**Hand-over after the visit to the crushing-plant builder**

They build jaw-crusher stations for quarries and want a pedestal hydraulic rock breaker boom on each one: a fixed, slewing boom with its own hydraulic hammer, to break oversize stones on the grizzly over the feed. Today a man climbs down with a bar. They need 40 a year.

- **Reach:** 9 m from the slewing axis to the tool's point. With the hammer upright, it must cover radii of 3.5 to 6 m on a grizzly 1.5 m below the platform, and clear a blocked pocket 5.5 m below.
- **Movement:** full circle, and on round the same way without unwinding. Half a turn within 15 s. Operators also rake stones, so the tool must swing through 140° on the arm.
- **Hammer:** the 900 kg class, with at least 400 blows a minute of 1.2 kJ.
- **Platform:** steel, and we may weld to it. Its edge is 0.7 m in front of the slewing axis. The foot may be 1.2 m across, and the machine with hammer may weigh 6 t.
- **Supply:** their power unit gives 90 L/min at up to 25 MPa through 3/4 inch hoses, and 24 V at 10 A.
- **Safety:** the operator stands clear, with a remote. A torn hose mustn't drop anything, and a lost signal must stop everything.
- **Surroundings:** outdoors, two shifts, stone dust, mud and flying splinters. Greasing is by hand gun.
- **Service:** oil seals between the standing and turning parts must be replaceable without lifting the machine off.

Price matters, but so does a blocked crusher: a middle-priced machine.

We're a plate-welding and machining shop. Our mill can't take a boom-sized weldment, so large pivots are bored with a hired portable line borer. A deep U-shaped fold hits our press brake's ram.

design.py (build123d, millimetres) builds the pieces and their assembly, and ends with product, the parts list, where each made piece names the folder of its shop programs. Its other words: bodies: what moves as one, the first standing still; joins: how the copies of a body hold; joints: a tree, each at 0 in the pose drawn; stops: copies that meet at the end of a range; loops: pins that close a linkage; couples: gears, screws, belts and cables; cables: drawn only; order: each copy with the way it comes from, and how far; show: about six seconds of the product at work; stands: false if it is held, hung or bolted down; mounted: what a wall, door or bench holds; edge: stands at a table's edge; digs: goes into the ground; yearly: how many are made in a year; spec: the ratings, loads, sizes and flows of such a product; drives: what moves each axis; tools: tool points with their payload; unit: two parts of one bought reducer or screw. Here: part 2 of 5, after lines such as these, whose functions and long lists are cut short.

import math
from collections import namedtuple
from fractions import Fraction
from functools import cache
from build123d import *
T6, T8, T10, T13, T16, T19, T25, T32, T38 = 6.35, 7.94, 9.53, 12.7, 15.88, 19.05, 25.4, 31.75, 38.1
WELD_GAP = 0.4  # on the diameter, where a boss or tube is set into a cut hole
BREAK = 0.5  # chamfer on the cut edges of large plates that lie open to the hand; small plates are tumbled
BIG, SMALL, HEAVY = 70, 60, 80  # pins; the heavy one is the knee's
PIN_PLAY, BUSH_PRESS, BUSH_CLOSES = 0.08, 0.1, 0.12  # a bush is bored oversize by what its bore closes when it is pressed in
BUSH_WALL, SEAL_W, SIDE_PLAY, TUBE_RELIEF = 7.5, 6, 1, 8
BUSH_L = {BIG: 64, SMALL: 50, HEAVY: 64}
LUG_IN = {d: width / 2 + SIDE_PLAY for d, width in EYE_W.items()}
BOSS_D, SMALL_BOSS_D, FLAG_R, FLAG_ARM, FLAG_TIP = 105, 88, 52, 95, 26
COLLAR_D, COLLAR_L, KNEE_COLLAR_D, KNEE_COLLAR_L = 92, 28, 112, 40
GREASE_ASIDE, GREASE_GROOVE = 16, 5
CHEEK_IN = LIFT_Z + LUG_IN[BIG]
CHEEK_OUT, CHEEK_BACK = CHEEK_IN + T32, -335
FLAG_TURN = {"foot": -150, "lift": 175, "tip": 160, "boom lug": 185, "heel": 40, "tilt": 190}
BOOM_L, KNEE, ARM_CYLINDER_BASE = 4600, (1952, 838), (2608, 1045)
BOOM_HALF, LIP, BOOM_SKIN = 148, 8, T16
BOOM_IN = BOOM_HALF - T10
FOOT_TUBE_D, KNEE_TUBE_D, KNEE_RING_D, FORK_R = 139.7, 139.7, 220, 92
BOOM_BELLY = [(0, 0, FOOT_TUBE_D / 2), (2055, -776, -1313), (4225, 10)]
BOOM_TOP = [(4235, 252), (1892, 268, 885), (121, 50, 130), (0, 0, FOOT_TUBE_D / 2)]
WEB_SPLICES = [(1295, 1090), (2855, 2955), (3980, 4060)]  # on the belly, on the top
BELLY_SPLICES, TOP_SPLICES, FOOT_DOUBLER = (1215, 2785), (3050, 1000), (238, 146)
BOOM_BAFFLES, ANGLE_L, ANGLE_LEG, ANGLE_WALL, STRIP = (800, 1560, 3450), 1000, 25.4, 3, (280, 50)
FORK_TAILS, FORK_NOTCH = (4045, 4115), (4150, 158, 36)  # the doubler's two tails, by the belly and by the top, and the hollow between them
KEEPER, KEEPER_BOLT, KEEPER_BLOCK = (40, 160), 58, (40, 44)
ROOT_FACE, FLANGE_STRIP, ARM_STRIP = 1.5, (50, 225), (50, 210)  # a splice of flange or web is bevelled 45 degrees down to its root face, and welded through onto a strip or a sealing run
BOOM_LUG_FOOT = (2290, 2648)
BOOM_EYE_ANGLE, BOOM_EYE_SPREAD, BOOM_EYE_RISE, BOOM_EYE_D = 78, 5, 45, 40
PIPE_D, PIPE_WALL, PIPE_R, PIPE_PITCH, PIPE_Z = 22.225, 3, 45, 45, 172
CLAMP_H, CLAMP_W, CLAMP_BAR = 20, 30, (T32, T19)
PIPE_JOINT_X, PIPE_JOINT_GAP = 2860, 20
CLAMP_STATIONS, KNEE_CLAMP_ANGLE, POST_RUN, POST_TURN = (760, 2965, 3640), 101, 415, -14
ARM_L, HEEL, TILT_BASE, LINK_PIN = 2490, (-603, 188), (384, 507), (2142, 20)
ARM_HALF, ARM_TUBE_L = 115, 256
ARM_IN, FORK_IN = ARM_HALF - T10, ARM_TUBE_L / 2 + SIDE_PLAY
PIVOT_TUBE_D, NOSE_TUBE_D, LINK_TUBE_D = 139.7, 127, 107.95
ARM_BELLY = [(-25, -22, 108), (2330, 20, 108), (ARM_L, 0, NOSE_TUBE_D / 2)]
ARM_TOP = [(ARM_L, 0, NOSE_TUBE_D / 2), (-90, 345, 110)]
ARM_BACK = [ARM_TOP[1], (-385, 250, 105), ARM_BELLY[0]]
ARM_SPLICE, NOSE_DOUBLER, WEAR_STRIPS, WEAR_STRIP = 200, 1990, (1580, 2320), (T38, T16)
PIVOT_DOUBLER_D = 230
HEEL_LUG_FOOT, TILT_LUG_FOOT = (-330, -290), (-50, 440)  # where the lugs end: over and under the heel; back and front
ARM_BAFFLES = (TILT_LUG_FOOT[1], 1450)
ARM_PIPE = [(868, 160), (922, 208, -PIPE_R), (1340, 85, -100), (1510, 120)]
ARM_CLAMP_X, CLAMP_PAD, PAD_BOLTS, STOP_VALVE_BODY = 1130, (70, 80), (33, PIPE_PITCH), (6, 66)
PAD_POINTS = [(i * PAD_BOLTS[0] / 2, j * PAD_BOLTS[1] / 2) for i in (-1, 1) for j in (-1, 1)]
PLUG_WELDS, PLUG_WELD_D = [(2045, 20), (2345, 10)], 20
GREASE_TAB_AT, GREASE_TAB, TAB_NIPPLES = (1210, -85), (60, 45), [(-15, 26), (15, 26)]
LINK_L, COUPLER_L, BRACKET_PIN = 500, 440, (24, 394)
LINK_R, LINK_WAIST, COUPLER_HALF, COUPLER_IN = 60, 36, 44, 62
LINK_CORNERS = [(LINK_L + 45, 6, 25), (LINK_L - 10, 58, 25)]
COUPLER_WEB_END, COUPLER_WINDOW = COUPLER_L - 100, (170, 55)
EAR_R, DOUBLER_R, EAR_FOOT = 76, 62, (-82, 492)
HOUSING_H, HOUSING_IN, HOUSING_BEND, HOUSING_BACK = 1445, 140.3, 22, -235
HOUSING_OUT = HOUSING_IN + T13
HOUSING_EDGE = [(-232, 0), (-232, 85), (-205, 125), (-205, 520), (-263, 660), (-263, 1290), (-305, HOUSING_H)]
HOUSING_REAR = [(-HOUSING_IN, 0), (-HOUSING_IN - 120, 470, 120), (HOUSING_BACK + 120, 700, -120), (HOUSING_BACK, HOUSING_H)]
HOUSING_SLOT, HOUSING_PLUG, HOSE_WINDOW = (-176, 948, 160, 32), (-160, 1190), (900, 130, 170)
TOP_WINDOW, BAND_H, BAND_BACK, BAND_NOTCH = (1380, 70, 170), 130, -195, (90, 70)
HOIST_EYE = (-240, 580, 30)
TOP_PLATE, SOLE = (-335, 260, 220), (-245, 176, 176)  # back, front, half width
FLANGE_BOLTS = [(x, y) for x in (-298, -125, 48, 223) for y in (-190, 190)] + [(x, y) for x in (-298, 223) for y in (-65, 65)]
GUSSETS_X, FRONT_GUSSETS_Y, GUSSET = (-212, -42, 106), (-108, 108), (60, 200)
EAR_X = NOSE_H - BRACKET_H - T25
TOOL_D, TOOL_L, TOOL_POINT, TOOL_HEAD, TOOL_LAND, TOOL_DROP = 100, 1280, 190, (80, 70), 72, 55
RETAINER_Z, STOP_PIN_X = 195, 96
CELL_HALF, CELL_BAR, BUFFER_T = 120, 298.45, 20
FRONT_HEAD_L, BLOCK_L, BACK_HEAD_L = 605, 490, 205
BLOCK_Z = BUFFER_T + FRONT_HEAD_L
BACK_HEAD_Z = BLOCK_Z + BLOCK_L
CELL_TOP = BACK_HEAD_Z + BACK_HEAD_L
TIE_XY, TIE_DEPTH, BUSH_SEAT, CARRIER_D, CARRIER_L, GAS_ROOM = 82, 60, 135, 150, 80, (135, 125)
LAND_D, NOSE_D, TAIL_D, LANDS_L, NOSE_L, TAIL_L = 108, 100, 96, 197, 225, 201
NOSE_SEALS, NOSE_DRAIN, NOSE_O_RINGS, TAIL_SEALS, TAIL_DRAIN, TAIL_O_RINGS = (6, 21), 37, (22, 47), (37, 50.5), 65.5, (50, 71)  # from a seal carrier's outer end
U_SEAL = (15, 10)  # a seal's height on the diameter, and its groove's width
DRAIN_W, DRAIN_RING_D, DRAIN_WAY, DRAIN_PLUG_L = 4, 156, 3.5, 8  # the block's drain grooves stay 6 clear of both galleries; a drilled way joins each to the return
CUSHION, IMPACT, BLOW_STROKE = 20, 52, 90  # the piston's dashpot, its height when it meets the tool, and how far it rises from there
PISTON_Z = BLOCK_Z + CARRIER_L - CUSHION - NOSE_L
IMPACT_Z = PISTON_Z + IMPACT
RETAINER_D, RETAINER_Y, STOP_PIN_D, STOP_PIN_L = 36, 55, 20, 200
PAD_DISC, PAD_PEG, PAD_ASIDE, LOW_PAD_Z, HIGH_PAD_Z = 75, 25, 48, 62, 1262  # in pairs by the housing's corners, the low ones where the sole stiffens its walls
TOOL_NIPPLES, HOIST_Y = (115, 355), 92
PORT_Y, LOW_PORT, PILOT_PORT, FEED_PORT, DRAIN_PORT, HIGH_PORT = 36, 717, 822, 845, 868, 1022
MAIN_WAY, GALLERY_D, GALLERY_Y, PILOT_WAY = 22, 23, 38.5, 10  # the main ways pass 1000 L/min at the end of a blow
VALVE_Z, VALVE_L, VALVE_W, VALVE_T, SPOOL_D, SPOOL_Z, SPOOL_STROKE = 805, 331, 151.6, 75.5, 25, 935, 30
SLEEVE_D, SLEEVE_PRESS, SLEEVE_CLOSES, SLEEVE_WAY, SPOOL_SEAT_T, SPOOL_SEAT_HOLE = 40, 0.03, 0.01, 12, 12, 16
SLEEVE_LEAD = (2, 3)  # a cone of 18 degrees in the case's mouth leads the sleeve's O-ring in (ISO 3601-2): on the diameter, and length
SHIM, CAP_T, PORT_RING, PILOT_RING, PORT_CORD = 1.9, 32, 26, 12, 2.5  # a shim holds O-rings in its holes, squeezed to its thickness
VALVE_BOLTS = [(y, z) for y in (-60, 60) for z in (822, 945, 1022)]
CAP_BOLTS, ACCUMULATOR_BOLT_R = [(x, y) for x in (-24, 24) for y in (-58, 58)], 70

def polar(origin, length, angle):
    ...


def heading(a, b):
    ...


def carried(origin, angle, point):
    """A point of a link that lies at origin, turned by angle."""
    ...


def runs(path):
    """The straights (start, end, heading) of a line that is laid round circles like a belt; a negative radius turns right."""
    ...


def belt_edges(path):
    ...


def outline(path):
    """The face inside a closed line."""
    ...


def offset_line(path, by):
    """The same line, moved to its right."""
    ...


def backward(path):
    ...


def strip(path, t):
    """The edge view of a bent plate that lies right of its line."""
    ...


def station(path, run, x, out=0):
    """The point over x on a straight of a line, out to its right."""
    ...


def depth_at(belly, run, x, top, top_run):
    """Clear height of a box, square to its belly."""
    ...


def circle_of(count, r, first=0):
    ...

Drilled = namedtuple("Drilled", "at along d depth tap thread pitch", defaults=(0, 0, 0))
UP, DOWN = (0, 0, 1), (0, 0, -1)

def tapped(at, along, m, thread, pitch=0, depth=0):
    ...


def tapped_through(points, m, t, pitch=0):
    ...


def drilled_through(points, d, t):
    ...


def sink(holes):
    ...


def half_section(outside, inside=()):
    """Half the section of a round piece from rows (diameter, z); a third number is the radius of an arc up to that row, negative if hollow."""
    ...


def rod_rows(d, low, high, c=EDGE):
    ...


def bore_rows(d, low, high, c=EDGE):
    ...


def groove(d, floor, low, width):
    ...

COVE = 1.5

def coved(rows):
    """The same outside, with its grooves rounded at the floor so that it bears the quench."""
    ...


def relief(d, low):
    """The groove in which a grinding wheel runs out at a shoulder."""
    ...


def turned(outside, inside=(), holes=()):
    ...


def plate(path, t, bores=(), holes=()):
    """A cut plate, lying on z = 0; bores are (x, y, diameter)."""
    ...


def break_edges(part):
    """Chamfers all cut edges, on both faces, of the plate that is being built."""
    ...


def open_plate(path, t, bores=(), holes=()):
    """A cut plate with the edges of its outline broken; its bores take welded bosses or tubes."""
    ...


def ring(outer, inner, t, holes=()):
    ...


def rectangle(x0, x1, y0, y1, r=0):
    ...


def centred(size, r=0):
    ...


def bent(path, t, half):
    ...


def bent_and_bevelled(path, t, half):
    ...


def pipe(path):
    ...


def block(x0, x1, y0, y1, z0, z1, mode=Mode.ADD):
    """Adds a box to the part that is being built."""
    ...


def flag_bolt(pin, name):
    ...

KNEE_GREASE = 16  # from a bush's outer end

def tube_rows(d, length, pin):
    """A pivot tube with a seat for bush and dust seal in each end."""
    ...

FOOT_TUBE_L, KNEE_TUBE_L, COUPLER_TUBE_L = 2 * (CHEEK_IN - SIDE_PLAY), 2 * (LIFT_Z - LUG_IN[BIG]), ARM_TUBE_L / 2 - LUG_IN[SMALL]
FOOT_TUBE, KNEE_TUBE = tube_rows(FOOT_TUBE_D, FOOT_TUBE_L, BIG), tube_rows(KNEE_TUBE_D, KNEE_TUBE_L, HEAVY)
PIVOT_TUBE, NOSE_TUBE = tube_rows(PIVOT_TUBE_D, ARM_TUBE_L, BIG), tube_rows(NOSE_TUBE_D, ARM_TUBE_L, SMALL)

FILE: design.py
LINK_TUBE, COUPLER_BUSH_L = tube_rows(LINK_TUBE_D, ARM_TUBE_L, SMALL), COUPLER_TUBE_L - 2 * SEAL_W
COUPLER_TUBE = rod_rows(LINK_TUBE_D, -COUPLER_TUBE_L / 2, COUPLER_TUBE_L / 2, 2), bore_rows(SMALL + 2 * BUSH_WALL, -COUPLER_TUBE_L / 2, COUPLER_TUBE_L / 2)


def make_foot_tube():
    return turned(*FOOT_TUBE)


KNEE_NIPPLE_Z = KNEE_TUBE_L / 2 - SEAL_W - KNEE_GREASE
KNEE_TUBE_HOLES = [tapped((0, KNEE_TUBE_D / 2, side * KNEE_NIPPLE_Z), (0, -1, 0), 10, 12, 1, 24) for side in (1, -1)]


def make_knee_tube():  # its bushes are greased from outside, which leaves the pin undrilled where it bends most
    return turned(*KNEE_TUBE, KNEE_TUBE_HOLES)


def make_pivot_tube():
    return turned(*PIVOT_TUBE)


def make_nose_tube():
    return turned(*NOSE_TUBE)


@cache
def make_link_tube():
    return turned(*LINK_TUBE)


@cache
def make_coupler_tube():
    return turned(*COUPLER_TUBE)


def under_bush(d, half, lug=T32):
    """From the middle of a pin to that of its outer bush; half is over the fork."""
    return half - lug - SIDE_PLAY - SEAL_W - BUSH_L[d] / 2


def grease_way(d, end, to, aside=0):
    """A nipple's thread in one end of a pin, and a cross hole under a bush."""
    return [tapped((0, aside, end), DOWN if end > 0 else UP, 10, 12, 1, math.ceil(abs(end - to))), Drilled((0, d / 2, to), (0, -1, 0), 6, d / 2 - aside)]


def flagged_pin(d, half, lug=T32):
    bush = under_bush(d, half, lug)
    return rod_rows(d - PIN_PLAY, -half, half + T16, 2), (), grease_way(d, half + T16, bush) + (grease_way(d, -half, -bush) if bush > 1 else [])


def across(d, z, size):
    return Drilled((d / 2, 0, z), (-1, 0, 0), size, d + 2)


FORK_OUT, FORK_T = FORK_IN + T32, 2 * T19  # over links and bracket; the boom's fork plate with its doubler
LINK_PIN_HALF, KNEE_PIN_HALF = FORK_OUT + COLLAR_L, CHEEK_IN + KNEE_COLLAR_L
FOOT_PIN, TIP_PIN = flagged_pin(BIG, CHEEK_OUT), flagged_pin(BIG, FORK_IN + FORK_T, FORK_T)
LUG_PIN, TILT_PIN = flagged_pin(BIG, LUG_IN[BIG] + T32), flagged_pin(SMALL, LUG_IN[SMALL] + T32)
KNEE_PIN = rod_rows(HEAVY - PIN_PLAY, -KNEE_PIN_HALF, KNEE_PIN_HALF, 2), (), [across(HEAVY, side * (KNEE_PIN_HALF - KNEE_COLLAR_L / 2), 13) for side in (-1, 1)]
LINKAGE_PIN = rod_rows(SMALL - PIN_PLAY, -LINK_PIN_HALF, LINK_PIN_HALF, 2), (), [
    hole for side in (-1, 1) for hole in (*grease_way(SMALL, side * LINK_PIN_HALF, side * under_bush(SMALL, FORK_OUT), GREASE_ASIDE), across(SMALL, side * (LINK_PIN_HALF - COLLAR_L / 2), 13))]
LINK_BOSS = rod_rows(COLLAR_D, -T32, COLLAR_L), bore_rows(SMALL, -T32, COLLAR_L), [across(COLLAR_D, COLLAR_L / 2, 13)]
KNEE_COLLAR = rod_rows(KNEE_COLLAR_D, 0, KNEE_COLLAR_L, 3), bore_rows(HEAVY, 0, KNEE_COLLAR_L), [across(KNEE_COLLAR_D, KNEE_COLLAR_L / 2, 13)]


def make_foot_pin():
    return turned(*FOOT_PIN)


def make_tip_pin():
    return turned(*TIP_PIN)


@cache
def make_lug_pin():
    return turned(*LUG_PIN)


def make_tilt_pin():
    return turned(*TILT_PIN)


def make_knee_pin():
    return turned(*KNEE_PIN)


@cache
def make_linkage_pin():
    return turned(*LINKAGE_PIN)


@cache
def make_link_boss():
    return turned(*LINK_BOSS)


@cache
def make_knee_collar():
    return turned(*KNEE_COLLAR)


def flag(pin):
    return plate([(0, 0, FLAG_R), (FLAG_ARM, 0, FLAG_TIP)], T16, [(0, 0, pin + WELD_GAP / 2), (FLAG_ARM, 0, 18)])


@cache
def make_large_flag():
    return flag(BIG)


def make_small_flag():
    return flag(SMALL)


# Boom: a box of webs between a top and a belly plate, each spliced from three lengths

HORN = 40  # a web ends so far short of where its flange touches a tube


def belly_at(x, out=0):
    return station(BOOM_BELLY, int(x > KNEE[0]), x, out)


def top_at(x, out=0):
    return station(BOOM_TOP, int(x < KNEE[0]), x, out)


def foot_plate(belly_x, top_x):
    belly, top = runs(BOOM_BELLY)[0], runs(BOOM_TOP)[2]
    return [(0, 0), polar(belly[0], HORN, belly[2]), belly_at(belly_x), top_at(top_x), BOOM_TOP[2], polar(top[1], -HORN, top[2])]


WEB_SEAMS = [(belly_at(low), top_at(high)) for low, high in WEB_SPLICES]
FOOT_WEB_BEVELS, UPPER_WEB_BEVELS = WEB_SEAMS[:1], [WEB_SEAMS[1][::-1], WEB_SEAMS[2]]  # each with its web on its left


def bevelled_web(path, bevels, bores=()):
    """A right web, bevelled on its outer face where it is spliced."""
    with BuildPart() as part:
        add(plate(path, T10, bores))
        middles = [(Vector(*start, T10) + Vector(*end, T10)) / 2 for start, end in bevels]
        chamfer([part.edges().sort_by_distance(middle)[0] for middle in middles], T10 - ROOT_FACE)
    return part.part


@cache
def make_boom_foot_web():
    return bevelled_web(foot_plate(*WEB_SPLICES[0]), FOOT_WEB_BEVELS, [(0, 0, FOOT_TUBE_D)])


def make_boom_left_foot_web():
    return mirror(make_boom_foot_web(), about=Plane.XY.offset(T10 / 2))


@cache
def make_foot_doubler():
    return plate(foot_plate(*FOOT_DOUBLER), T6, [(0, 0, FOOT_TUBE_D + WELD_GAP)])


@cache
def make_boom_knee_web():
    low, high = WEB_SPLICES[:2]
    return open_plate([belly_at(low[0]), BOOM_BELLY[1], belly_at(high[0]), top_at(high[1]), BOOM_TOP[1], top_at(low[1])], T13, [(*KNEE, KNEE_TUBE_D + WELD_GAP)])


@cache
def make_boom_upper_web():
    low, high = WEB_SPLICES[1:]
    return bevelled_web([belly_at(low[0]), belly_at(high[0]), top_at(high[1]), top_at(low[1])], UPPER_WEB_BEVELS)


def make_boom_left_upper_web():
    return mirror(make_boom_upper_web(), about=Plane.XY.offset(T10 / 2))


TIP = (BOOM_L, 0)
FORK_PLATE = [belly_at(WEB_SPLICES[2][0]), BOOM_BELLY[2], (*TIP, FORK_R), BOOM_TOP[0], top_at(WEB_SPLICES[2][1])]


@cache
def make_fork_plate():
    return open_plate(FORK_PLATE, T19, [(*TIP, BOSS_D + WELD_GAP)])


@cache
def make_fork_doubler():
    """Carries the fork's bending past the flanges' ends, and gives it back to the box through two tails."""
    tail = 14
    tails = (*top_at(FORK_TAILS[1], -2 * tail), tail), (*belly_at(FORK_TAILS[0], -2 * tail), tail)
    return open_plate([(*TIP, FORK_R - tail), tails[0], (*FORK_NOTCH[:2], -FORK_NOTCH[2]), tails[1]], T19, [(*TIP, BOSS_D + WELD_GAP)])


FORK_BOSS = rod_rows(BOSS_D, 0, FORK_T, 3), bore_rows(BIG, 0, FORK_T)


@cache
def make_fork_boss():
    return turned(*FORK_BOSS)


KEEPER_HOLES, KEEPER_BLOCK_HOLES = drilled_through([(0, side * KEEPER_BOLT) for side in (-1, 1)], 13.5, T13), tapped_through([(0, 0)], 12, T16)


@cache
def make_keeper_block():  # the tip pin's flag lies between two of these
    return plate(centred(KEEPER_BLOCK, 3), T16, holes=KEEPER_BLOCK_HOLES)


def make_keeper_bar():
    return plate(centred(KEEPER, 3), T13, holes=KEEPER_HOLES)


FOOT_BELLY = [BOOM_BELLY[0], belly_at(BELLY_SPLICES[0])]
KNEE_BELLY = [belly_at(BELLY_SPLICES[0]), BOOM_BELLY[1], belly_at(BELLY_SPLICES[1])]
UPPER_BELLY = [belly_at(BELLY_SPLICES[1]), BOOM_BELLY[2]]
UPPER_TOP = [BOOM_TOP[0], top_at(TOP_SPLICES[0])]
KNEE_TOP = [top_at(TOP_SPLICES[0]), BOOM_TOP[1], top_at(TOP_SPLICES[1])]
FOOT_TOP = [top_at(TOP_SPLICES[1]), *BOOM_TOP[2:]]
BOOM_FLANGE, ARM_FLANGE = BOOM_HALF + LIP, ARM_HALF + LIP


def make_boom_foot_belly():
    return bent(FOOT_BELLY, BOOM_SKIN, BOOM_FLANGE)


def make_boom_knee_belly():
    return bent_and_bevelled(KNEE_BELLY, BOOM_SKIN, BOOM_FLANGE)


def make_boom_upper_belly():
    return bent(UPPER_BELLY, BOOM_SKIN, BOOM_FLANGE)


def make_boom_foot_top():
    return bent(FOOT_TOP, BOOM_SKIN, BOOM_FLANGE)


def make_boom_knee_top():
    return bent_and_bevelled(KNEE_TOP, BOOM_SKIN, BOOM_FLANGE)


def make_boom_upper_top():
    return bent(UPPER_TOP, BOOM_SKIN, BOOM_FLANGE)


def baffle(height, half, snipe, t=T8):
    """A bulkhead, x across and y from the flange that it stands on, with its corners sniped for the long seams."""
    height = math.floor(2 * height) / 2
    side = [(half - snipe, 0), (half, snipe), (half, height - snipe), (half - snipe, height)]
    return plate(side + [(-x, y) for x, y in side[::-1]], t)


def boom_baffle(k):
    x = BOOM_BAFFLES[k]
    upper = x > KNEE[0]
    return baffle(depth_at(BOOM_BELLY, int(upper), x, BOOM_TOP, int(not upper)) - 3, BOOM_IN, 36)


def make_boom_foot_baffle():
    return boom_baffle(0)


def make_boom_lower_baffle():
    return boom_baffle(1)


def make_boom_upper_baffle():
    return boom_baffle(2)


# Under each end of the crowd cylinder's lugs a diaphragm is welded to the top plate and both webs, so that the lugs' load goes into the webs and doesn't bend the plate
DIAPHRAGM_T, DIAPHRAGM_SNIPE = T13, 25


def make_boom_lug_baffle():  # ends 3 over the belly's arch
    here, (*centre, r) = top_at(BOOM_LUG_FOOT[0]), BOOM_BELLY[1]
    down, aside = polar((0, 0), math.dist(here, centre), heading(here, centre) - runs(BOOM_TOP)[0][2] - 90)
    return baffle(down - math.sqrt(r * r - aside * aside) - 3, BOOM_IN, DIAPHRAGM_SNIPE, DIAPHRAGM_T)


def make_boom_knee_baffle():
    front = polar(top_at(BOOM_LUG_FOOT[1]), -DIAPHRAGM_T, runs(BOOM_TOP)[0][2])
    return baffle(depth_at(BOOM_TOP, 0, front[0], BOOM_BELLY, 1), BOOM_IN, DIAPHRAGM_SNIPE, DIAPHRAGM_T)


END_PLATE_X = 4160


def make_boom_end_plate():
    return baffle(depth_at(BOOM_BELLY, 1, END_PLATE_X, BOOM_TOP, 0) - 0.2, FORK_IN, 8)


@cache
def make_backing_angle():
    with BuildPart() as part:
        with BuildSketch(Plane.YZ):
            Polygon((0, 0), (ANGLE_LEG, 0), (ANGLE_LEG, ANGLE_WALL), (ANGLE_WALL, ANGLE_WALL), (ANGLE_WALL, ANGLE_LEG), (0, ANGLE_LEG), align=None)
        extrude(amount=ANGLE_L / 2, both=True)
    return part.part


@cache
def make_splice_strip():
    return plate(rectangle(-STRIP[0] / 2, STRIP[0] / 2, -STRIP[1] / 2, STRIP[1] / 2), T6)


@cache
def make_boom_flange_strip():
    return plate(centred(FLANGE_STRIP), T6)


@cache
def make_knee_ring():
    return ring(KNEE_RING_D, KNEE_TUBE_D + WELD_GAP, T10)


TOE = 18  # a lug ends in a step of this height
BOOM_LUG_HOLES = tapped_through([polar(ARM_CYLINDER_BASE, FLAG_ARM, FLAG_TURN["boom lug"])], 16, T32)


@cache
def make_boom_lug():
    back, front = BOOM_LUG_FOOT
    return open_plate([top_at(back, BOOM_SKIN), top_at(front, BOOM_SKIN), top_at(front, BOOM_SKIN + TOE), (*ARM_CYLINDER_BASE, 70), top_at(back, BOOM_SKIN + TOE)], T32, [(*ARM_CYLINDER_BASE, BOSS_D + WELD_GAP)], BOOM_LUG_HOLES)


def make_boom_hoist_eye():
    *centre, r = BOOM_TOP[1]
    at = lambda side, out: polar(centre, r + BOOM_SKIN + out, BOOM_EYE_ANGLE + side * BOOM_EYE_SPREAD)
    edge = [at(-1, 0), at(-1, 10), (*at(0, BOOM_EYE_RISE), BOOM_EYE_RISE), at(1, 10), at(1, 0)]
    with BuildPart() as part:
        with BuildSketch():
            add(Face(Wire([*belt_edges(edge), Edge.make_three_point_arc(at(1, 0), at(0, 0), at(-1, 0))])))
            with Locations(at(0, BOOM_EYE_RISE)):
                Circle(BOOM_EYE_D / 2, mode=Mode.SUBTRACT)
        extrude(amount=T19)
    return part.part


LAMP_STUD = rod_rows(22, 0, 22), (), [tapped((0, 0, 22), DOWN, 10, 12)]


@cache
def make_lamp_stud():
    return turned(*LAMP_STUD)


CLAMP_BAR_HALF = PIPE_Z + PIPE_PITCH - 3
CLAMP_BAR_HOLES = tapped_through([(0, y) for y in (-PIPE_Z, 0, PIPE_Z)], 10, CLAMP_BAR[1])


@cache
def make_clamp_bar():
    with BuildPart() as part:
        block(-CLAMP_BAR[0] / 2, CLAMP_BAR[0] / 2, -CLAMP_BAR_HALF, CLAMP_BAR_HALF, 0, CLAMP_BAR[1])
        chamfer(part.edges().filter_by(Plane.XZ), BREAK)
        sink(CLAMP_BAR_HOLES)
    return part.part


POST_DROP = 150
POST_HOLES = [tapped((PIPE_Z, -CLAMP_H, 0), (0, -1, 0), 10, 20)]


@cache
def make_clamp_post():
    """Carries the last clamp off a fork plate; x is across the boom, y up from the pipes."""
    foot = FORK_IN + FORK_T
    side = [(foot, -POST_DROP - 70), (foot + 21, -POST_DROP - 70), (foot + 21, -75), (CLAMP_BAR_HALF, -48), (CLAMP_BAR_HALF, -CLAMP_H),
            (PIPE_Z - PIPE_PITCH + 3, -CLAMP_H), (PIPE_Z - PIPE_PITCH + 3, -48), (foot, -75)]
    with BuildPart() as part:
        extrude(outline(side), amount=T19 / 2, both=True)
        sink(POST_HOLES)
    return part.part


# The pipes lie over the top plate, and take the knee in two bends
PIPE_UP = BOOM_SKIN + CLAMP_BAR[1] + CLAMP_H
LOWER_WAY, UPPER_WAY = runs(BOOM_TOP)[1][2] % 360 - 180, runs(BOOM_TOP)[0][2] % 360 - 180


def knee_bend(a, b):
    return (*polar(BOOM_TOP[1], (BOOM_TOP[1][2] + PIPE_UP - PIPE_R) / math.cos(math.radians(a - b) / 2), (a + b) / 2), -PIPE_R)


PIPE_ELBOW = top_at(590, PIPE_UP + PIPE_R)
PIPE_START = [polar(polar(PIPE_ELBOW, -PIPE_R, LOWER_WAY), 50, LOWER_WAY + 90), (*PIPE_ELBOW, PIPE_R), knee_bend(LOWER_WAY + 90, KNEE_CLAMP_ANGLE)]
PIPE_RISE = (*top_at(4020, PIPE_UP + PIPE_R), PIPE_R)
POST = carried(PIPE_RISE, POST_TURN, (POST_RUN, -PIPE_R))
LOWER_PIPE = [*PIPE_START, knee_bend(KNEE_CLAMP_ANGLE, UPPER_WAY + 90), top_at(PIPE_JOINT_X, PIPE_UP)]
UPPER_PIPE = [polar(LOWER_PIPE[-1], PIPE_JOINT_GAP, UPPER_WAY), PIPE_RISE, polar(POST, 50, POST_TURN)]
SHORT_PIPE = [*PIPE_START, carried(polar(BOOM_TOP[1], BOOM_TOP[1][2] + PIPE_UP, KNEE_CLAMP_ANGLE), KNEE_CLAMP_ANGLE - 90, (70, 0))]


@cache
def make_boom_pipe():
    return pipe(LOWER_PIPE)


@cache
def make_boom_upper_pipe():
    return pipe(UPPER_PIPE)


@cache
def make_crowd_feed_pipe():
    return pipe(SHORT_PIPE)


# Arm

NOSE = (ARM_L, 0)


def arm_belly_at(x, out=0):
    return station(ARM_BELLY, 0, x, out)


def arm_top_at(x, out=0):
    return station(ARM_TOP, 0, x, out)


def nose_end():
    belly, top = runs(ARM_BELLY)[1], runs(ARM_TOP)[0]
    return [ARM_BELLY[1], polar(belly[1], -HORN, belly[2]), NOSE, polar(top[0], HORN, top[2])]


NOSE_BORES = [(*NOSE, NOSE_TUBE_D), (*LINK_PIN, LINK_TUBE_D + WELD_GAP)]


@cache
def make_arm_web():
    return plate([*nose_end(), *ARM_BACK], T10, [*NOSE_BORES, (0, 0, PIVOT_TUBE_D + WELD_GAP)])


@cache
def make_nose_doubler():
    return open_plate([arm_belly_at(NOSE_DOUBLER - 20), *nose_end(), arm_top_at(NOSE_DOUBLER + 20)], T6, [(*NOSE, NOSE_TUBE_D + WELD_GAP), NOSE_BORES[1], *((*p, PLUG_WELD_D) for p in PLUG_WELDS)])


@cache
def make_pivot_doubler():
    return ring(PIVOT_DOUBLER_D, PIVOT_TUBE_D + WELD_GAP, T8)


ARM_BELLY_LINE = [arm_belly_at(ARM_SPLICE), *ARM_BELLY[1:]]
ARM_TOP_LINE = [ARM_TOP[0], arm_top_at(ARM_SPLICE)]
ARM_HEEL_LINE = [arm_top_at(ARM_SPLICE), *ARM_BACK, arm_belly_at(ARM_SPLICE)]


def make_arm_belly():
    return bent(ARM_BELLY_LINE, T13, ARM_FLANGE)


def make_arm_top():
    return bent(ARM_TOP_LINE, T13, ARM_FLANGE)


def make_arm_heel_plate():
    return bent_and_bevelled(ARM_HEEL_LINE, T13, ARM_FLANGE)


@cache
def make_arm_flange_strip():
    return plate(centred(ARM_STRIP), T6)


def make_arm_heel_baffle():  # carries the heel lugs' lower toes to the webs
    return baffle(depth_at(ARM_BACK, 1, HEEL_LUG_FOOT[1], ARM_TOP, 0) - 5, ARM_IN, 25)


def make_arm_rear_baffle():  # carries the tilt lugs' front toes to the webs
    return baffle(depth_at(ARM_TOP, 0, ARM_BAFFLES[0], ARM_BELLY, 0) - 3, ARM_IN, 25)


def make_arm_front_baffle():
    return baffle(depth_at(ARM_TOP, 0, ARM_BAFFLES[1], ARM_BELLY, 0) - 3, ARM_IN, 25)


HEEL_LUG_HOLES = tapped_through([flag_bolt(HEEL, "heel")], 16, T32)
TILT_LUG_HOLES = tapped_through([flag_bolt(TILT_BASE, "tilt")], 16, T32)


@cache
def make_heel_lug():
    over, under = (lambda out: station(ARM_BACK, 0, HEEL_LUG_FOOT[0], T13 + out)), (lambda out: station(ARM_BACK, 1, HEEL_LUG_FOOT[1], T13 + out))
    return open_plate([over(0), over(TOE), (-440, 290, 88), (*HEEL, 76), under(TOE), under(0), (*ARM_BACK[1][:2], -ARM_BACK[1][2] - T13)], T32, [(*HEEL, BOSS_D + WELD_GAP)], HEEL_LUG_HOLES)


@cache
def make_tilt_lug():
    back, front = TILT_LUG_FOOT
    return open_plate([arm_top_at(back, T13), arm_top_at(front, T13), arm_top_at(front, T13 + TOE), (*TILT_BASE, 62), (60, 985, -505), arm_top_at(back, T13 + TOE)], T32, [(*TILT_BASE, SMALL_BOSS_D + WELD_GAP)], TILT_LUG_HOLES)


@cache
def make_wear_strip():
    return plate(rectangle(0, WEAR_STRIPS[1] - WEAR_STRIPS[0], -WEAR_STRIP[0] / 2, WEAR_STRIP[0] / 2), WEAR_STRIP[1])


CLAMP_PAD_HOLES = tapped_through(PAD_POINTS, 10, T16)


@cache
def make_clamp_pad():  # under each pipe's pair of clamps, and under its stop valve
    return plate(centred(CLAMP_PAD, 4), T16, holes=CLAMP_PAD_HOLES)


GREASE_TAB_HOLES = tapped_through(TAB_NIPPLES, 10, T16, 1)


def make_grease_tab():
    half, high = GREASE_TAB[0] / 2, GREASE_TAB[1]
    return plate([(-half, 0), (half, 0), *rectangle(-half, half, 0, high, 6)[1:3]], T16, holes=GREASE_TAB_HOLES)

@cache
def make_arm_pipe():
    return pipe(ARM_PIPE)


# Linkage and bracket

@cache
def make_side_link():
    neck = 25
    along = math.sqrt((LINK_R + neck) ** 2 - (LINK_WAIST + neck) ** 2) + 12
    below, above = ([(x, side * (LINK_WAIST + neck), -neck) for x in (along, LINK_L - along)] for side in (-1, 1))
    return open_plate([(0, 0, LINK_R), *below, (LINK_L, 0, LINK_R), *LINK_CORNERS, *above[::-1]], T32, [(x, 0, COLLAR_D + WELD_GAP) for x in (0, LINK_L)])


@cache
def make_coupler_leg():
    return open_plate(rectangle(0, COUPLER_L, -COUPLER_HALF, COUPLER_HALF), T32, [(0, 0, LINK_TUBE_D), (COUPLER_L, 0, LINK_TUBE_D)])


def make_coupler_web():
    with BuildPart() as part:
        with BuildSketch():
            add(outline(rectangle(LINK_TUBE_D / 2, COUPLER_WEB_END, -COUPLER_IN, COUPLER_IN)))
            with Locations(((LINK_TUBE_D / 2 + COUPLER_WEB_END) / 2, 0)):
                SlotOverall(*COUPLER_WINDOW, mode=Mode.SUBTRACT)
        extrude(amount=T19)
    return part.part


EAR_BORES = [(0, 0, COLLAR_D + WELD_GAP), (*BRACKET_PIN, COLLAR_D + WELD_GAP)]


@cache
def make_bracket_ear():
    return open_plate([(EAR_X, EAR_FOOT[0]), (EAR_X, EAR_FOOT[1]), (*BRACKET_PIN, EAR_R), (-335, 215, -300), (0, 0, EAR_R)], T19, EAR_BORES)


@cache
def make_ear_doubler():
    return open_plate([(0, 0, DOUBLER_R), (325, 178, -300), (*BRACKET_PIN, DOUBLER_R), (-335, 215, -312)], T13, EAR_BORES)


FLANGE_HOLES = drilled_through(FLANGE_BOLTS, 25, T25)


def make_bracket_base():
    return open_plate(rectangle(*TOP_PLATE[:2], -TOP_PLATE[2], TOP_PLATE[2], 12), T25, holes=FLANGE_HOLES)


@cache
def make_bracket_gusset():
    return plate([(0, 0), (62, 0), (62, 14), (10, 68), (0, 68)], T13)


@cache
def make_bracket_rib():
    return plate(rectangle(-FORK_IN, FORK_IN, 0, 60), T19)


# Hammer housing

PLUG_HOLE, HOUSING_CORNER = 30, HOUSING_IN - HOUSING_BEND


def housing_line(side, back=HOUSING_EDGE[-1][0], out=0):
    line = [(back, side * (HOUSING_IN + out)), (HOUSING_CORNER, side * HOUSING_CORNER, HOUSING_BEND + out), (HOUSING_IN + out, 0)]
    return line[::-side]


def housing_holes(side):
    return [*(Drilled((x, side * HOUSING_OUT, RETAINER_Z), (0, -side, 0), 32, T13 + 2) for x in (-STOP_PIN_X, STOP_PIN_X)), Drilled((HOUSING_OUT, side * RETAINER_Y, RETAINER_Z), (-1, 0, 0), 38, T13 + 2)]


def housing_wall(side):  # a whole U would strike the brake's ram
    back = HOUSING_EDGE[-1][0]
    with BuildPart() as part:
        extrude(strip(housing_line(side), T13), amount=HOUSING_H, dir=UP)
        with BuildSketch(Plane.XZ):
            add(outline([*HOUSING_EDGE, (back - 10, HOUSING_H), (back - 10, 0)]))
            with Locations(HOUSING_SLOT[:2]):
                SlotOverall(*HOUSING_SLOT[2:], rotation=90)
            with Locations(HOUSING_PLUG):
                Circle(PLUG_HOLE / 2)
        extrude(amount=HOUSING_OUT, both=True, mode=Mode.SUBTRACT)
    return part.part


def housing_half(side):
    with BuildPart() as part:
        add(housing_wall(side))
        chamfer([e for e in part.edges().filter_by(Plane.XZ) if e.center().X < -HOUSING_IN], BREAK)  # the stepped back edge, the slot and the plug's hole
        sink(housing_holes(side))
        chamfer([e for e in part.edges().filter_by(GeomType.CIRCLE) if any((e.arc_center - Vector(hole.at)).length < 0.01 for hole in housing_holes(side))], BREAK)
    return part.part


def make_right_housing_half():
    return housing_half(-1)


def make_left_housing_half():
    return housing_half(1)


def band_line(side):
    return housing_line(side, BAND_BACK, T13)


def band_plate(side):  # guards the housing's foot against the rock
    wide, deep = BAND_NOTCH
    with BuildPart() as part:
        extrude(strip(band_line(side), T8), amount=BAND_H, dir=UP)
        with BuildSketch(Plane.XZ):
            add(outline([(-wide / 2, BAND_H), (0, BAND_H - deep + 8, 8), (wide / 2, BAND_H)]))
        extrude(amount=HOUSING_OUT + T8, both=True, mode=Mode.SUBTRACT)
    return part.part


def wear_band(side):
    with BuildPart() as part:
        add(band_plate(side))
        outer = [e for e in part.edges() if Wire(belt_edges(offset_line(band_line(side), T8))).distance_to((*tuple(e @ 0.5)[:2], 0)) < 0.01]
        chamfer([e for e in outer if (e @ 0.5).Z > 0 and ((e @ 0.5).X < HOUSING_CORNER - 1 or (e @ 0.5).Z > BAND_H - 1)], BREAK)  # its foot and its front seam are welded
    return part.part


def make_right_wear_band():
    return wear_band(-1)


def make_left_wear_band():
    return wear_band(1)


REAR_LINE = backward(HOUSING_REAR)


def make_hoist_eye():
    """Stands on the slope of the housing's back."""
    top, foot, _ = runs(offset_line(REAR_LINE, T13))[1]
    return plate([top, (*HOIST_EYE[:2], HOIST_EYE[2]), foot], T16, [HOIST_EYE])


def housing_back_plate():
    with BuildPart() as part:
        extrude(strip(REAR_LINE, T13), amount=HOUSING_IN, both=True)
        with BuildSketch(Plane.YZ.offset(HOUSING_BACK)):
            for middle, high, wide in (HOSE_WINDOW, TOP_WINDOW):
                with Locations((middle, 0)):
                    RectangleRounded(high, wide, 25)
            with Locations((HOUSING_PLUG[1], 0)):
                Circle(30)
        extrude(amount=-T13, mode=Mode.SUBTRACT)
        with BuildSketch(Plane.YZ.offset(-HOUSING_IN)):
            with Locations(*((RETAINER_Z, side * RETAINER_Y) for side in (-1, 1))):  # a drift drives the tool's retainers out through these slots
                SlotOverall(70, 40)
            with Locations(*((z, 0) for z in TOOL_NIPPLES)):  # for the grease gun
                Circle(16)
        extrude(amount=-T13, mode=Mode.SUBTRACT)
    return part.part


def make_housing_back():
    with BuildPart() as part:
        add(housing_back_plate())
        chamfer([e for face in part.faces().filter_by(Plane.YZ) for window in face.inner_wires() for e in window.edges()], BREAK)
    return part.part


def make_housing_flange():
    with BuildPart() as part:
        with BuildSketch():
            add(outline(rectangle(*TOP_PLATE[:2], -TOP_PLATE[2], TOP_PLATE[2], 12)))
            add(outline(rectangle(HOUSING_BACK - 1, HOUSING_IN + 1, -HOUSING_IN - 1, HOUSING_IN + 1, HOUSING_BEND)), mode=Mode.SUBTRACT)
        extrude(amount=T25)
        break_edges(part)
        sink(FLANGE_HOLES)
    return part.part


def make_housing_sole():
    with BuildPart() as part:
        add(plate(rectangle(*SOLE[:2], -SOLE[2], SOLE[2], 25), T32, [(0, 0, TOOL_D + 12)]))
        break_edges(part)
    return part.part


@cache
def make_housing_gusset():
    return plate([(0, 0), (0, -GUSSET[1]), (14, -GUSSET[1]), (GUSSET[0], -16), (GUSSET[0], 0)], T16)


PLUG_BOSS = rod_rows(76, 0, 18, 2), (), tapped_through([(0, 0)], 24, 18, 1.5)


@cache
def make_plug_boss():
    return turned(*PLUG_BOSS)


# Power cell, in the hammer's heights. The lower chamber is always under pressure and lifts the piston against the nitrogen behind its tail (1 MPa when charged).
# Near the top the piston uncovers the pilot port, the spool rises and puts pressure on the larger upper land; 15 before the blow its waist drains the pilot, and the spool drops.
# At 17 MPa and 90 L/min that gives about 470 blows a minute of 1.4 kJ.

TIE_POINTS = [(i * TIE_XY, j * TIE_XY) for i in (-1, 1) for j in (-1, 1)]
FACES = [(1, 0), (0, 1), (0, -1), (-1, 0)]
INWARD = (1, 0, 0)  # into the cell's back


def pad_holes(z):
    return [Drilled((x * CELL_HALF - y * aside, y * CELL_HALF + x * aside, z), (-x, -y, 0), PAD_PEG, 18) for x, y in FACES for aside in (-PAD_ASIDE, PAD_ASIDE)]


def cell_body(outside, inside, holes):
    """A length of hollow bar with four flats."""
    with BuildPart() as part:
        revolve(half_section(outside, inside), Axis.Z)
        block(-CELL_HALF, CELL_HALF, -CELL_HALF, CELL_HALF, 0, HOUSING_H, Mode.INTERSECT)
        sink(holes)
    return part.part


BUSH_FLANGE, SPACER_L = (150, 15), 45
THRUST_TOP = BLOCK_Z - SPACER_L
FRONT_HEAD = (
    rod_rows(CELL_BAR, BUFFER_T, BLOCK_Z, 2),
    [(BUSH_FLANGE[0] + 1, BUFFER_T), (BUSH_FLANGE[0] + 1, BUFFER_T + BUSH_FLANGE[1]), *bore_rows(BUSH_SEAT, BUFFER_T + BUSH_FLANGE[1], THRUST_TOP - BUSH_FLANGE[1]),
     (BUSH_FLANGE[0] + 1, THRUST_TOP - BUSH_FLANGE[1]), (BUSH_FLANGE[0] + 1, BLOCK_Z)],
    [*(Drilled((CELL_HALF, side * RETAINER_Y, RETAINER_Z), (-1, 0, 0), RETAINER_D + 0.5, 2 * CELL_HALF + 2) for side in (-1, 1)),
     *(Drilled((side * STOP_PIN_X, CELL_HALF, RETAINER_Z), (0, -1, 0), STOP_PIN_D, 2 * CELL_HALF + 2) for side in (-1, 1)),
     *(tapped((*p, BLOCK_Z), DOWN, 36, TIE_DEPTH + 6, 3) for p in TIE_POINTS), *pad_holes(LOW_PAD_Z),
     *(tapped((-CELL_HALF, 0, z), INWARD, 10, 12, 1, 55) for z in TOOL_NIPPLES)])
ACCUMULATOR_POINTS = [(y, LOW_PORT + z) for y, z in circle_of(6, ACCUMULATOR_BOLT_R, 30)]
GALLERY_X, CHAMBER = -90, (122, 25)
DRAIN_EASE = (2, 2)  # on the diameter and along the bore, so that O-rings pass the groove
DRAINS = (BLOCK_Z + NOSE_DRAIN, BACK_HEAD_Z - TAIL_DRAIN)


def drain_ring(z):
    low, high = z - DRAIN_W / 2, z + DRAIN_W / 2
    return [(CARRIER_D, low - DRAIN_EASE[1]), *groove(CARRIER_D + DRAIN_EASE[0], DRAIN_RING_D, low, DRAIN_W), (CARRIER_D, high + DRAIN_EASE[1])]


def drain_way(z):
    """From the back, through the return gallery and on into a drain groove; a plug shuts its mouth."""
    wide = 45
    return [tapped((-CELL_HALF, -PORT_Y, z), INWARD, 10, DRAIN_PLUG_L + 2, 1, wide), Drilled((wide - CELL_HALF, -PORT_Y, z), INWARD, DRAIN_WAY, 7.5)]


CYLINDER_BLOCK = (
    rod_rows(CELL_BAR, BLOCK_Z, BACK_HEAD_Z, 2),
    [(CARRIER_D + 4, BLOCK_Z), (CARRIER_D, BLOCK_Z + 4), *drain_ring(DRAINS[0]), (CARRIER_D, BLOCK_Z + CARRIER_L), (CHAMBER[0], BLOCK_Z + CARRIER_L), (CHAMBER[0], BLOCK_Z + CARRIER_L + CHAMBER[1]),
     *bore_rows(LAND_D, BLOCK_Z + CARRIER_L + CHAMBER[1], BACK_HEAD_Z - CARRIER_L - CHAMBER[1]), (CHAMBER[0], BACK_HEAD_Z - CARRIER_L - CHAMBER[1]), (CHAMBER[0], BACK_HEAD_Z - CARRIER_L),
     (CARRIER_D, BACK_HEAD_Z - CARRIER_L), *drain_ring(DRAINS[1]), (CARRIER_D, BACK_HEAD_Z - 4), (CARRIER_D + 4, BACK_HEAD_Z)],
    [*(Drilled((*p, z), way, 37, BLOCK_L / 2 + 2) for p in TIE_POINTS for z, way in ((BLOCK_Z, UP), (BACK_HEAD_Z, DOWN))),
     tapped((GALLERY_X, PORT_Y, BLOCK_Z), UP, 27, 26, 2, FEED_PORT - BLOCK_Z + 14),
     *(tapped((GALLERY_X, -PORT_Y, z), way, 27, 26, 2, BLOCK_L / 2 + 2) for z, way in ((BLOCK_Z, UP), (BACK_HEAD_Z, DOWN))),
     Drilled((-CELL_HALF, PORT_Y, FEED_PORT), INWARD, MAIN_WAY, CELL_HALF + GALLERY_X), Drilled((-CELL_HALF, PORT_Y, LOW_PORT), INWARD, MAIN_WAY, 90),
     Drilled((-CELL_HALF, 0, PILOT_PORT), INWARD, PILOT_WAY, 70), Drilled((-CELL_HALF, -PORT_Y, DRAIN_PORT), INWARD, PILOT_WAY, 98), Drilled((-CELL_HALF, 0, HIGH_PORT), INWARD, MAIN_WAY, 64),
     *(tapped((-CELL_HALF, *p), INWARD, 12, 18, depth=21.5) for p in VALVE_BOLTS + ACCUMULATOR_POINTS), *(hole for z in DRAINS for hole in drain_way(z))])
BUFFER_PEG, GAS_RING_SEAT = (26, 20), 3
BACK_HEAD = (
    [*rod_rows(CELL_BAR, BACK_HEAD_Z, CELL_TOP, 2), (BUFFER_PEG[0], CELL_TOP), (BUFFER_PEG[0], CELL_TOP + BUFFER_PEG[1] - 2), (BUFFER_PEG[0] - 4, CELL_TOP + BUFFER_PEG[1])],
    [(GAS_ROOM[0] + 8, BACK_HEAD_Z), (GAS_ROOM[0] + 8, BACK_HEAD_Z + GAS_RING_SEAT), (GAS_ROOM[0], BACK_HEAD_Z + GAS_RING_SEAT), (GAS_ROOM[0], BACK_HEAD_Z + GAS_ROOM[1]), (0, BACK_HEAD_Z + GAS_ROOM[1])],
    [*(Drilled((*p, CELL_TOP), DOWN, 37, BACK_HEAD_L + 2) for p in TIE_POINTS), tapped((-CELL_HALF, 0, HOUSING_PLUG[1]), INWARD, 20, 18, 1.5, 58), *pad_holes(HIGH_PAD_Z),
     *(tapped((0, side * HOIST_Y, CELL_TOP), DOWN, 20, 35) for side in (-1, 1))])


def make_front_head():
    return cell_body(*FRONT_HEAD)


def make_cylinder_block():  # its bore is nitrided and ground, and chamfered where the piston's lands run in, so that the hard edges don't chip
    return cell_body(*CYLINDER_BLOCK)


def make_back_head():  # two eye bolts M20 go into its top to hoist the cell
    return cell_body(*BACK_HEAD)


TOOL_BORE, THRUST_BORE, LOWER_BUSH_L, THRUST_BUSH_L = TOOL_D + 1, TOOL_HEAD[0] + 6, 125, 250  # the hanging tool keeps 44 of its shank in the thrust bush
THRUST_FACE, THRUST_CONE = THRUST_TOP - IMPACT_Z + TOOL_HEAD[1], (TOOL_D - TOOL_HEAD[0]) / 2  # the shoulder is a cone of 45 degrees
PASTE_GROOVE = 10


def tool_bush(length, inside, feed):
    """Chisel paste runs round the outer groove, and through four holes into the inner one."""
    seat, low = BUSH_SEAT + BUSH_PRESS, feed - PASTE_GROOVE / 2
    return ([(BUSH_FLANGE[0] - 2, 0), (BUSH_FLANGE[0], 1), BUSH_FLANGE, *relief(seat, BUSH_FLANGE[1])[1:], *groove(seat, BUSH_SEAT - 5, low, PASTE_GROOVE), (seat, length - 3), (BUSH_SEAT - 3, length)],
            [*inside, *groove(TOOL_BORE, TOOL_BORE + 4, low, PASTE_GROOVE), *bore_rows(TOOL_BORE, 0, length, 3)[2:]],
            [Drilled((x * BUSH_SEAT / 2, y * BUSH_SEAT / 2, feed), (-x, -y, 0), 5, 18) for x, y in FACES])


LOWER_BUSH = tool_bush(LOWER_BUSH_L, bore_rows(TOOL_BORE, 0, LOWER_BUSH_L, 3)[:2], TOOL_NIPPLES[0] - BUFFER_T)
THRUST_BUSH = tool_bush(THRUST_BUSH_L, [(NOSE_D + 6, 0), (NOSE_D + 4, 1), *((d, THRUST_TOP - PISTON_Z + 3) for d in (NOSE_D + 4, THRUST_BORE)), *((d, THRUST_FACE + (d - TOOL_HEAD[0]) / 2) for d in (THRUST_BORE, TOOL_BORE))],
                        THRUST_TOP - TOOL_NIPPLES[1])
THRUST_SPACER = rod_rows(BUSH_FLANGE[0], 0, SPACER_L), bore_rows(NOSE_D + 4, 0, SPACER_L)


def make_thrust_spacer():
    return turned(*THRUST_SPACER)


def make_lower_tool_bush():
    return turned(coved(LOWER_BUSH[0]), *LOWER_BUSH[1:])


def make_thrust_bush():
    return turned(coved(THRUST_BUSH[0]), *THRUST_BUSH[1:])


CARRIER_FIT, DASHPOT_D = CARRIER_D - 0.06, LAND_D + 0.15


def carrier_rows(bore, seals, drain, o_rings, dashpot=False):
    """Oil that passes the land is let off to the return, so the seals behind it hold 1 MPa, not the working pressure or the dashpot's."""
    outside, inside = rod_rows(CARRIER_FIT, 0, CARRIER_L), bore_rows(bore, 0, CARRIER_L - CUSHION * dashpot)
    grooves = [*(row for z in seals for row in groove(bore, bore + U_SEAL[0], z, U_SEAL[1])), *groove(bore, bore + 8, drain - DRAIN_W / 2, DRAIN_W)]
    pot = [(DASHPOT_D, CARRIER_L - CUSHION), *bore_rows(DASHPOT_D, 0, CARRIER_L)[2:]] if dashpot else []
    return ([*outside[:2], *(row for z in o_rings for row in groove(CARRIER_FIT, CARRIER_D - 6.5, z, 5.4)), *outside[2:]], [*inside[:2], *grooves, *inside[2:], *pot],
            [Drilled((x * CARRIER_D / 2, y * CARRIER_D / 2, drain), (-x, -y, 0), 3.5, (CARRIER_D - bore) / 2 - 3) for x, y in FACES])


NOSE_CARRIER, TAIL_CARRIER = carrier_rows(NOSE_D, NOSE_SEALS, NOSE_DRAIN, NOSE_O_RINGS, dashpot=True), carrier_rows(TAIL_D, TAIL_SEALS, TAIL_DRAIN, TAIL_O_RINGS)


def make_nose_seal_carrier():  # nitrided and ground; its dashpot catches a blow that finds no tool
    return turned(*NOSE_CARRIER)


def make_tail_seal_carrier():  # nitrided and ground
    return turned(*TAIL_CARRIER)


RUNNING = 0.08
LAND, WAIST, LABYRINTH = LAND_D - RUNNING, (NOSE_L + 75, 75), (18, 36, 54, 164, 180)
HAMMER_PISTON = [(NOSE_D - 8, 0), (NOSE_D - RUNNING, 8), *relief(NOSE_D - RUNNING, NOSE_L - 2 * COVE)[:3], (LAND, NOSE_L),
                 *sorted([*(row for z in LABYRINTH for row in relief(LAND, NOSE_L + z)), *groove(LAND, NOSE_D, *WAIST)], key=lambda row: row[1]),
                 (LAND, NOSE_L + LANDS_L), *relief(TAIL_D - RUNNING, NOSE_L + LANDS_L)[1:], (TAIL_D - RUNNING, NOSE_L + LANDS_L + TAIL_L - 4), (TAIL_D - 4, NOSE_L + LANDS_L + TAIL_L)]


def make_hammer_piston():
    return turned(coved(HAMMER_PISTON))


TOOL_Z = IMPACT_Z - TOOL_DROP - TOOL_L
TOOL_NECK, NECK_R = TOOL_L - TOOL_HEAD[1], 8
NECK_RUN = NECK_R * math.tan(math.radians(22.5))
TOOL = [(0, 0), (12, 4.5, 6.25), (TOOL_D, TOOL_POINT), (TOOL_D, TOOL_NECK - THRUST_CONE), (TOOL_HEAD[0] + NECK_RUN * math.sqrt(2), TOOL_NECK - NECK_RUN / math.sqrt(2)),
        (TOOL_HEAD[0], TOOL_NECK + NECK_RUN, -NECK_R), (TOOL_HEAD[0], TOOL_L - 4), (TOOL_LAND, TOOL_L)]


SLOT_FLOOR, SLOT_CORNER, SLOT_OVERRUN = RETAINER_Y - RETAINER_D / 2 - 1, 12, 6  # the floor clears its retainer by 1, so only the bushes take side loads


def retainer_slot():
    """Across and along the tool; it hangs by the flank at the upper end."""
    top, pin, corner = RETAINER_Z - TOOL_Z, RETAINER_D / 2 + 0.05, SLOT_FLOOR + SLOT_CORNER
    low = top - TOOL_DROP - SLOT_OVERRUN
    return [(RETAINER_Y, top, pin), (corner, top + 3, SLOT_CORNER), (corner, low - 3, SLOT_CORNER), (RETAINER_Y, low, pin)]


def make_tool():
    with BuildPart() as part:
        revolve(half_section(TOOL), Axis.Z)
        with BuildSketch(Plane.YZ):  # the retainers' slots
            add(outline(retainer_slot()))
            mirror(about=Plane.YZ)
        extrude(amount=TOOL_D, both=True, mode=Mode.SUBTRACT)
    return part.part


RETAINER_HALF = STOP_PIN_X - STOP_PIN_D / 2 - 0.3
RETAINER = rod_rows(RETAINER_D, -RETAINER_HALF, RETAINER_HALF, 2)


@cache
def make_tool_retainer():
    return turned(RETAINER)


@cache
def make_stop_pin():
    return ring(STOP_PIN_D, STOP_PIN_D - 8, STOP_PIN_L)


def pad_rows(gap):
    """The peg only holds a pad while the cell is lowered in; the housing then keeps it, with 1 of play."""
    return [(PAD_PEG - 2, -15), (PAD_PEG + 0.1, -13), (PAD_PEG + 0.1, 0), (PAD_DISC, 0), (PAD_DISC, gap - 5), (PAD_DISC - 12, gap - 1)]


GUIDE_PAD, BACK_PAD = pad_rows(HOUSING_IN - CELL_HALF), pad_rows(-HOUSING_BACK - CELL_HALF)


@cache
def make_guide_pad():
    return turned(GUIDE_PAD)


@cache
def make_back_pad():
    return turned(BACK_PAD)


def make_bottom_buffer():
    return ring(2 * HOUSING_IN - 0.6, TOOL_D + 14, BUFFER_T)


TIE_L = CELL_TOP - BLOCK_Z + TIE_DEPTH + 45


@cache
def make_tie_stud():
    return ring(36, 0, TIE_L)


VALVE_FACE, VALVE_TOP, OUTWARD = -CELL_HALF - SHIM, VALVE_Z + VALVE_L, (-1, 0, 0)
VALVE_X = VALVE_FACE - VALVE_T / 2
SIDE_PORT_PITCH = 36
SIDE_PORTS = [(side, HIGH_PORT + side * SIDE_PORT_PITCH) for side in (1, -1)]  # pressure and return
VENT_Z = VALVE_TOP - 24  # drains the room over the spool
FACE_PORTS = [(PORT_Y, FEED_PORT, MAIN_WAY), (0, HIGH_PORT, MAIN_WAY), (0, PILOT_PORT, PILOT_WAY), (-PORT_Y, DRAIN_PORT, PILOT_WAY)]
SPOOL_SEAT_Z = SPOOL_Z - SPOOL_SEAT_T
VALVE_BORE = [(SLEEVE_D, SPOOL_SEAT_Z), (SLEEVE_D, VALVE_TOP - SLEEVE_LEAD[1]), (SLEEVE_D + SLEEVE_LEAD[0], VALVE_TOP)]
VALVE_HOLES = [
    *(Drilled((VALVE_X, y, VALVE_TOP), DOWN, GALLERY_D, VALVE_TOP - z + 14) for y, z in ((GALLERY_Y, FEED_PORT), (-GALLERY_Y, DRAIN_PORT))),
    *(Drilled((VALVE_FACE, y, z), OUTWARD, d, VALVE_T / 2 - 2) for y, z, d in FACE_PORTS),
    tapped((VALVE_X, 0, VALVE_Z), UP, 14, 16, 1.5, SPOOL_Z - VALVE_Z - 10), tapped((VALVE_X, -VALVE_W / 2, VENT_Z), (0, 1, 0), 14, 16, 1.5, VALVE_W / 2 - 12),
    *(tapped((VALVE_X, side * VALVE_W / 2, z), (0, -side, 0), 20, 22, 1.5, VALVE_W / 2 - 12) for side, z in SIDE_PORTS),
    *(tapped((VALVE_FACE - VALVE_T, side * PORT_Y, HOSE_WINDOW[0]), INWARD, 27, 22, 2, VALVE_T / 2 - 2) for side in (-1, 1)),
    *(Drilled((VALVE_FACE, *p), OUTWARD, 13, VALVE_T + 2) for p in VALVE_BOLTS),
    *(tapped((VALVE_X + x, y, VALVE_TOP), DOWN, 8, 14) for x, y in CAP_BOLTS)]


def make_valve_case():  # both edges of the lead-in are stoned round
    with BuildPart() as part:
        block(VALVE_FACE - VALVE_T, VALVE_FACE, -VALVE_W / 2, VALVE_W / 2, VALVE_Z, VALVE_TOP)
        revolve(Pos(VALVE_X, 0) * half_section(VALVE_BORE), Axis((VALVE_X, 0, 0), UP), mode=Mode.SUBTRACT)
        sink(VALVE_HOLES)
    return part.part


SLEEVE_FIT, SLEEVE_BORE, WAY_PITCH, VENT_WAY = SLEEVE_D + SLEEVE_PRESS, SPOOL_D + SLEEVE_CLOSES, 33, 6
PORT_GROOVE, VENT_GROOVE, SLEEVE_RING, SLEEVE_RING_Z = (32, 24), (36, 12), (36, 4), VALVE_TOP - 10  # grooves: floor, width
SLEEVE_GROOVES = [*((HIGH_PORT + k * SIDE_PORT_PITCH, *PORT_GROOVE) for k in (-1, 0, 1)), (VENT_Z, *VENT_GROOVE), (SLEEVE_RING_Z, *SLEEVE_RING)]
SLEEVE_WAYS = [*((HIGH_PORT + k * WAY_PITCH, SLEEVE_WAY) for k in (-1, 0, 1)), (VENT_Z, VENT_WAY)]
SLEEVE = ([*rod_rows(SLEEVE_FIT, SPOOL_Z, VALVE_TOP)[:2], *(row for z, floor, width in SLEEVE_GROOVES for row in groove(SLEEVE_FIT, floor, z - width / 2, width)), *rod_rows(SLEEVE_FIT, SPOOL_Z, VALVE_TOP)[2:]],
          [(SLEEVE_BORE, SPOOL_Z), (SLEEVE_BORE, VALVE_TOP)],
          [Drilled((x * SLEEVE_D / 2, y * SLEEVE_D / 2, z), (-x, -y, 0), d, 10) for z, d in SLEEVE_WAYS for x, y in FACES])
SPOOL_SEAT = rod_rows(SLEEVE_D - 0.02, 0, SPOOL_SEAT_T), bore_rows(SPOOL_SEAT_HOLE, 0, SPOOL_SEAT_T, 0.5)


def make_valve_sleeve():  # each port runs round it in a groove and meets the spool from four sides, so the spool takes no side load
    return turned(coved(SLEEVE[0]), *SLEEVE[1:])


def make_spool_seat():  # lies under the sleeve; the spool's nose shuts its hole, and the spool lands on the oil that is trapped round it
    return turned(*SPOOL_SEAT)


BIAS_D, BIAS_FREE, BIAS_COLLAR, BIAS_SEAT, BIAS_POCKET, BIAS_WAY, CAP_WAY_Z, VALVE_BAR = 14, 61, 16, 12, 47, 6, 21, (76.2, 152.4)
BIAS_BORE = Drilled((0, 0, 0), UP, BIAS_D, BIAS_SEAT)
CAP_HOLES = [*drilled_through(CAP_BOLTS, 9, CAP_T), *(Drilled((0, y, 0), UP, BIAS_WAY, CAP_WAY_Z) for y in (0, GALLERY_Y)), tapped((0, VALVE_W / 2, CAP_WAY_Z), (0, -1, 0), 14, 16, 1.5, VALVE_W / 2 + 4)]


def make_valve_cap():  # leads the supply pressure to the bias pin
    return plate(rectangle(-VALVE_BAR[0] / 2, VALVE_BAR[0] / 2, -VALVE_W / 2, VALVE_W / 2), CAP_T, holes=[BIAS_BORE, *CAP_HOLES])


FACE_RINGS = [(-y, z, PORT_RING if d == MAIN_WAY else PILOT_RING) for y, z, d in FACE_PORTS]
CAP_RINGS = [(0, y, PORT_RING) for y in (-GALLERY_Y, 0, GALLERY_Y)]


def shim(path, rings, bolts, d):
    return plate(path, SHIM, [*((x, y, bore + 2 * PORT_CORD) for x, y, bore in rings), *((*p, d) for p in bolts)])


def make_port_shim():
    return shim(rectangle(-VALVE_W / 2, VALVE_W / 2, VALVE_Z, BACK_HEAD_Z - 10, 3), FACE_RINGS, VALVE_BOLTS, 12.5)


def make_cap_shim():
    return shim(rectangle(-VALVE_T / 2, VALVE_T / 2, -VALVE_W / 2, VALVE_W / 2, 3), CAP_RINGS, CAP_BOLTS, 8.5)


SPOOL_L, SPOOL_FIT = VALVE_TOP + SHIM - BIAS_COLLAR - SPOOL_Z - SPOOL_STROKE, SPOOL_D - 0.04
SPOOL_WAIST_L = 2 * WAY_PITCH - SLEEVE_WAY  # the supply opens as the return shuts, at half the stroke
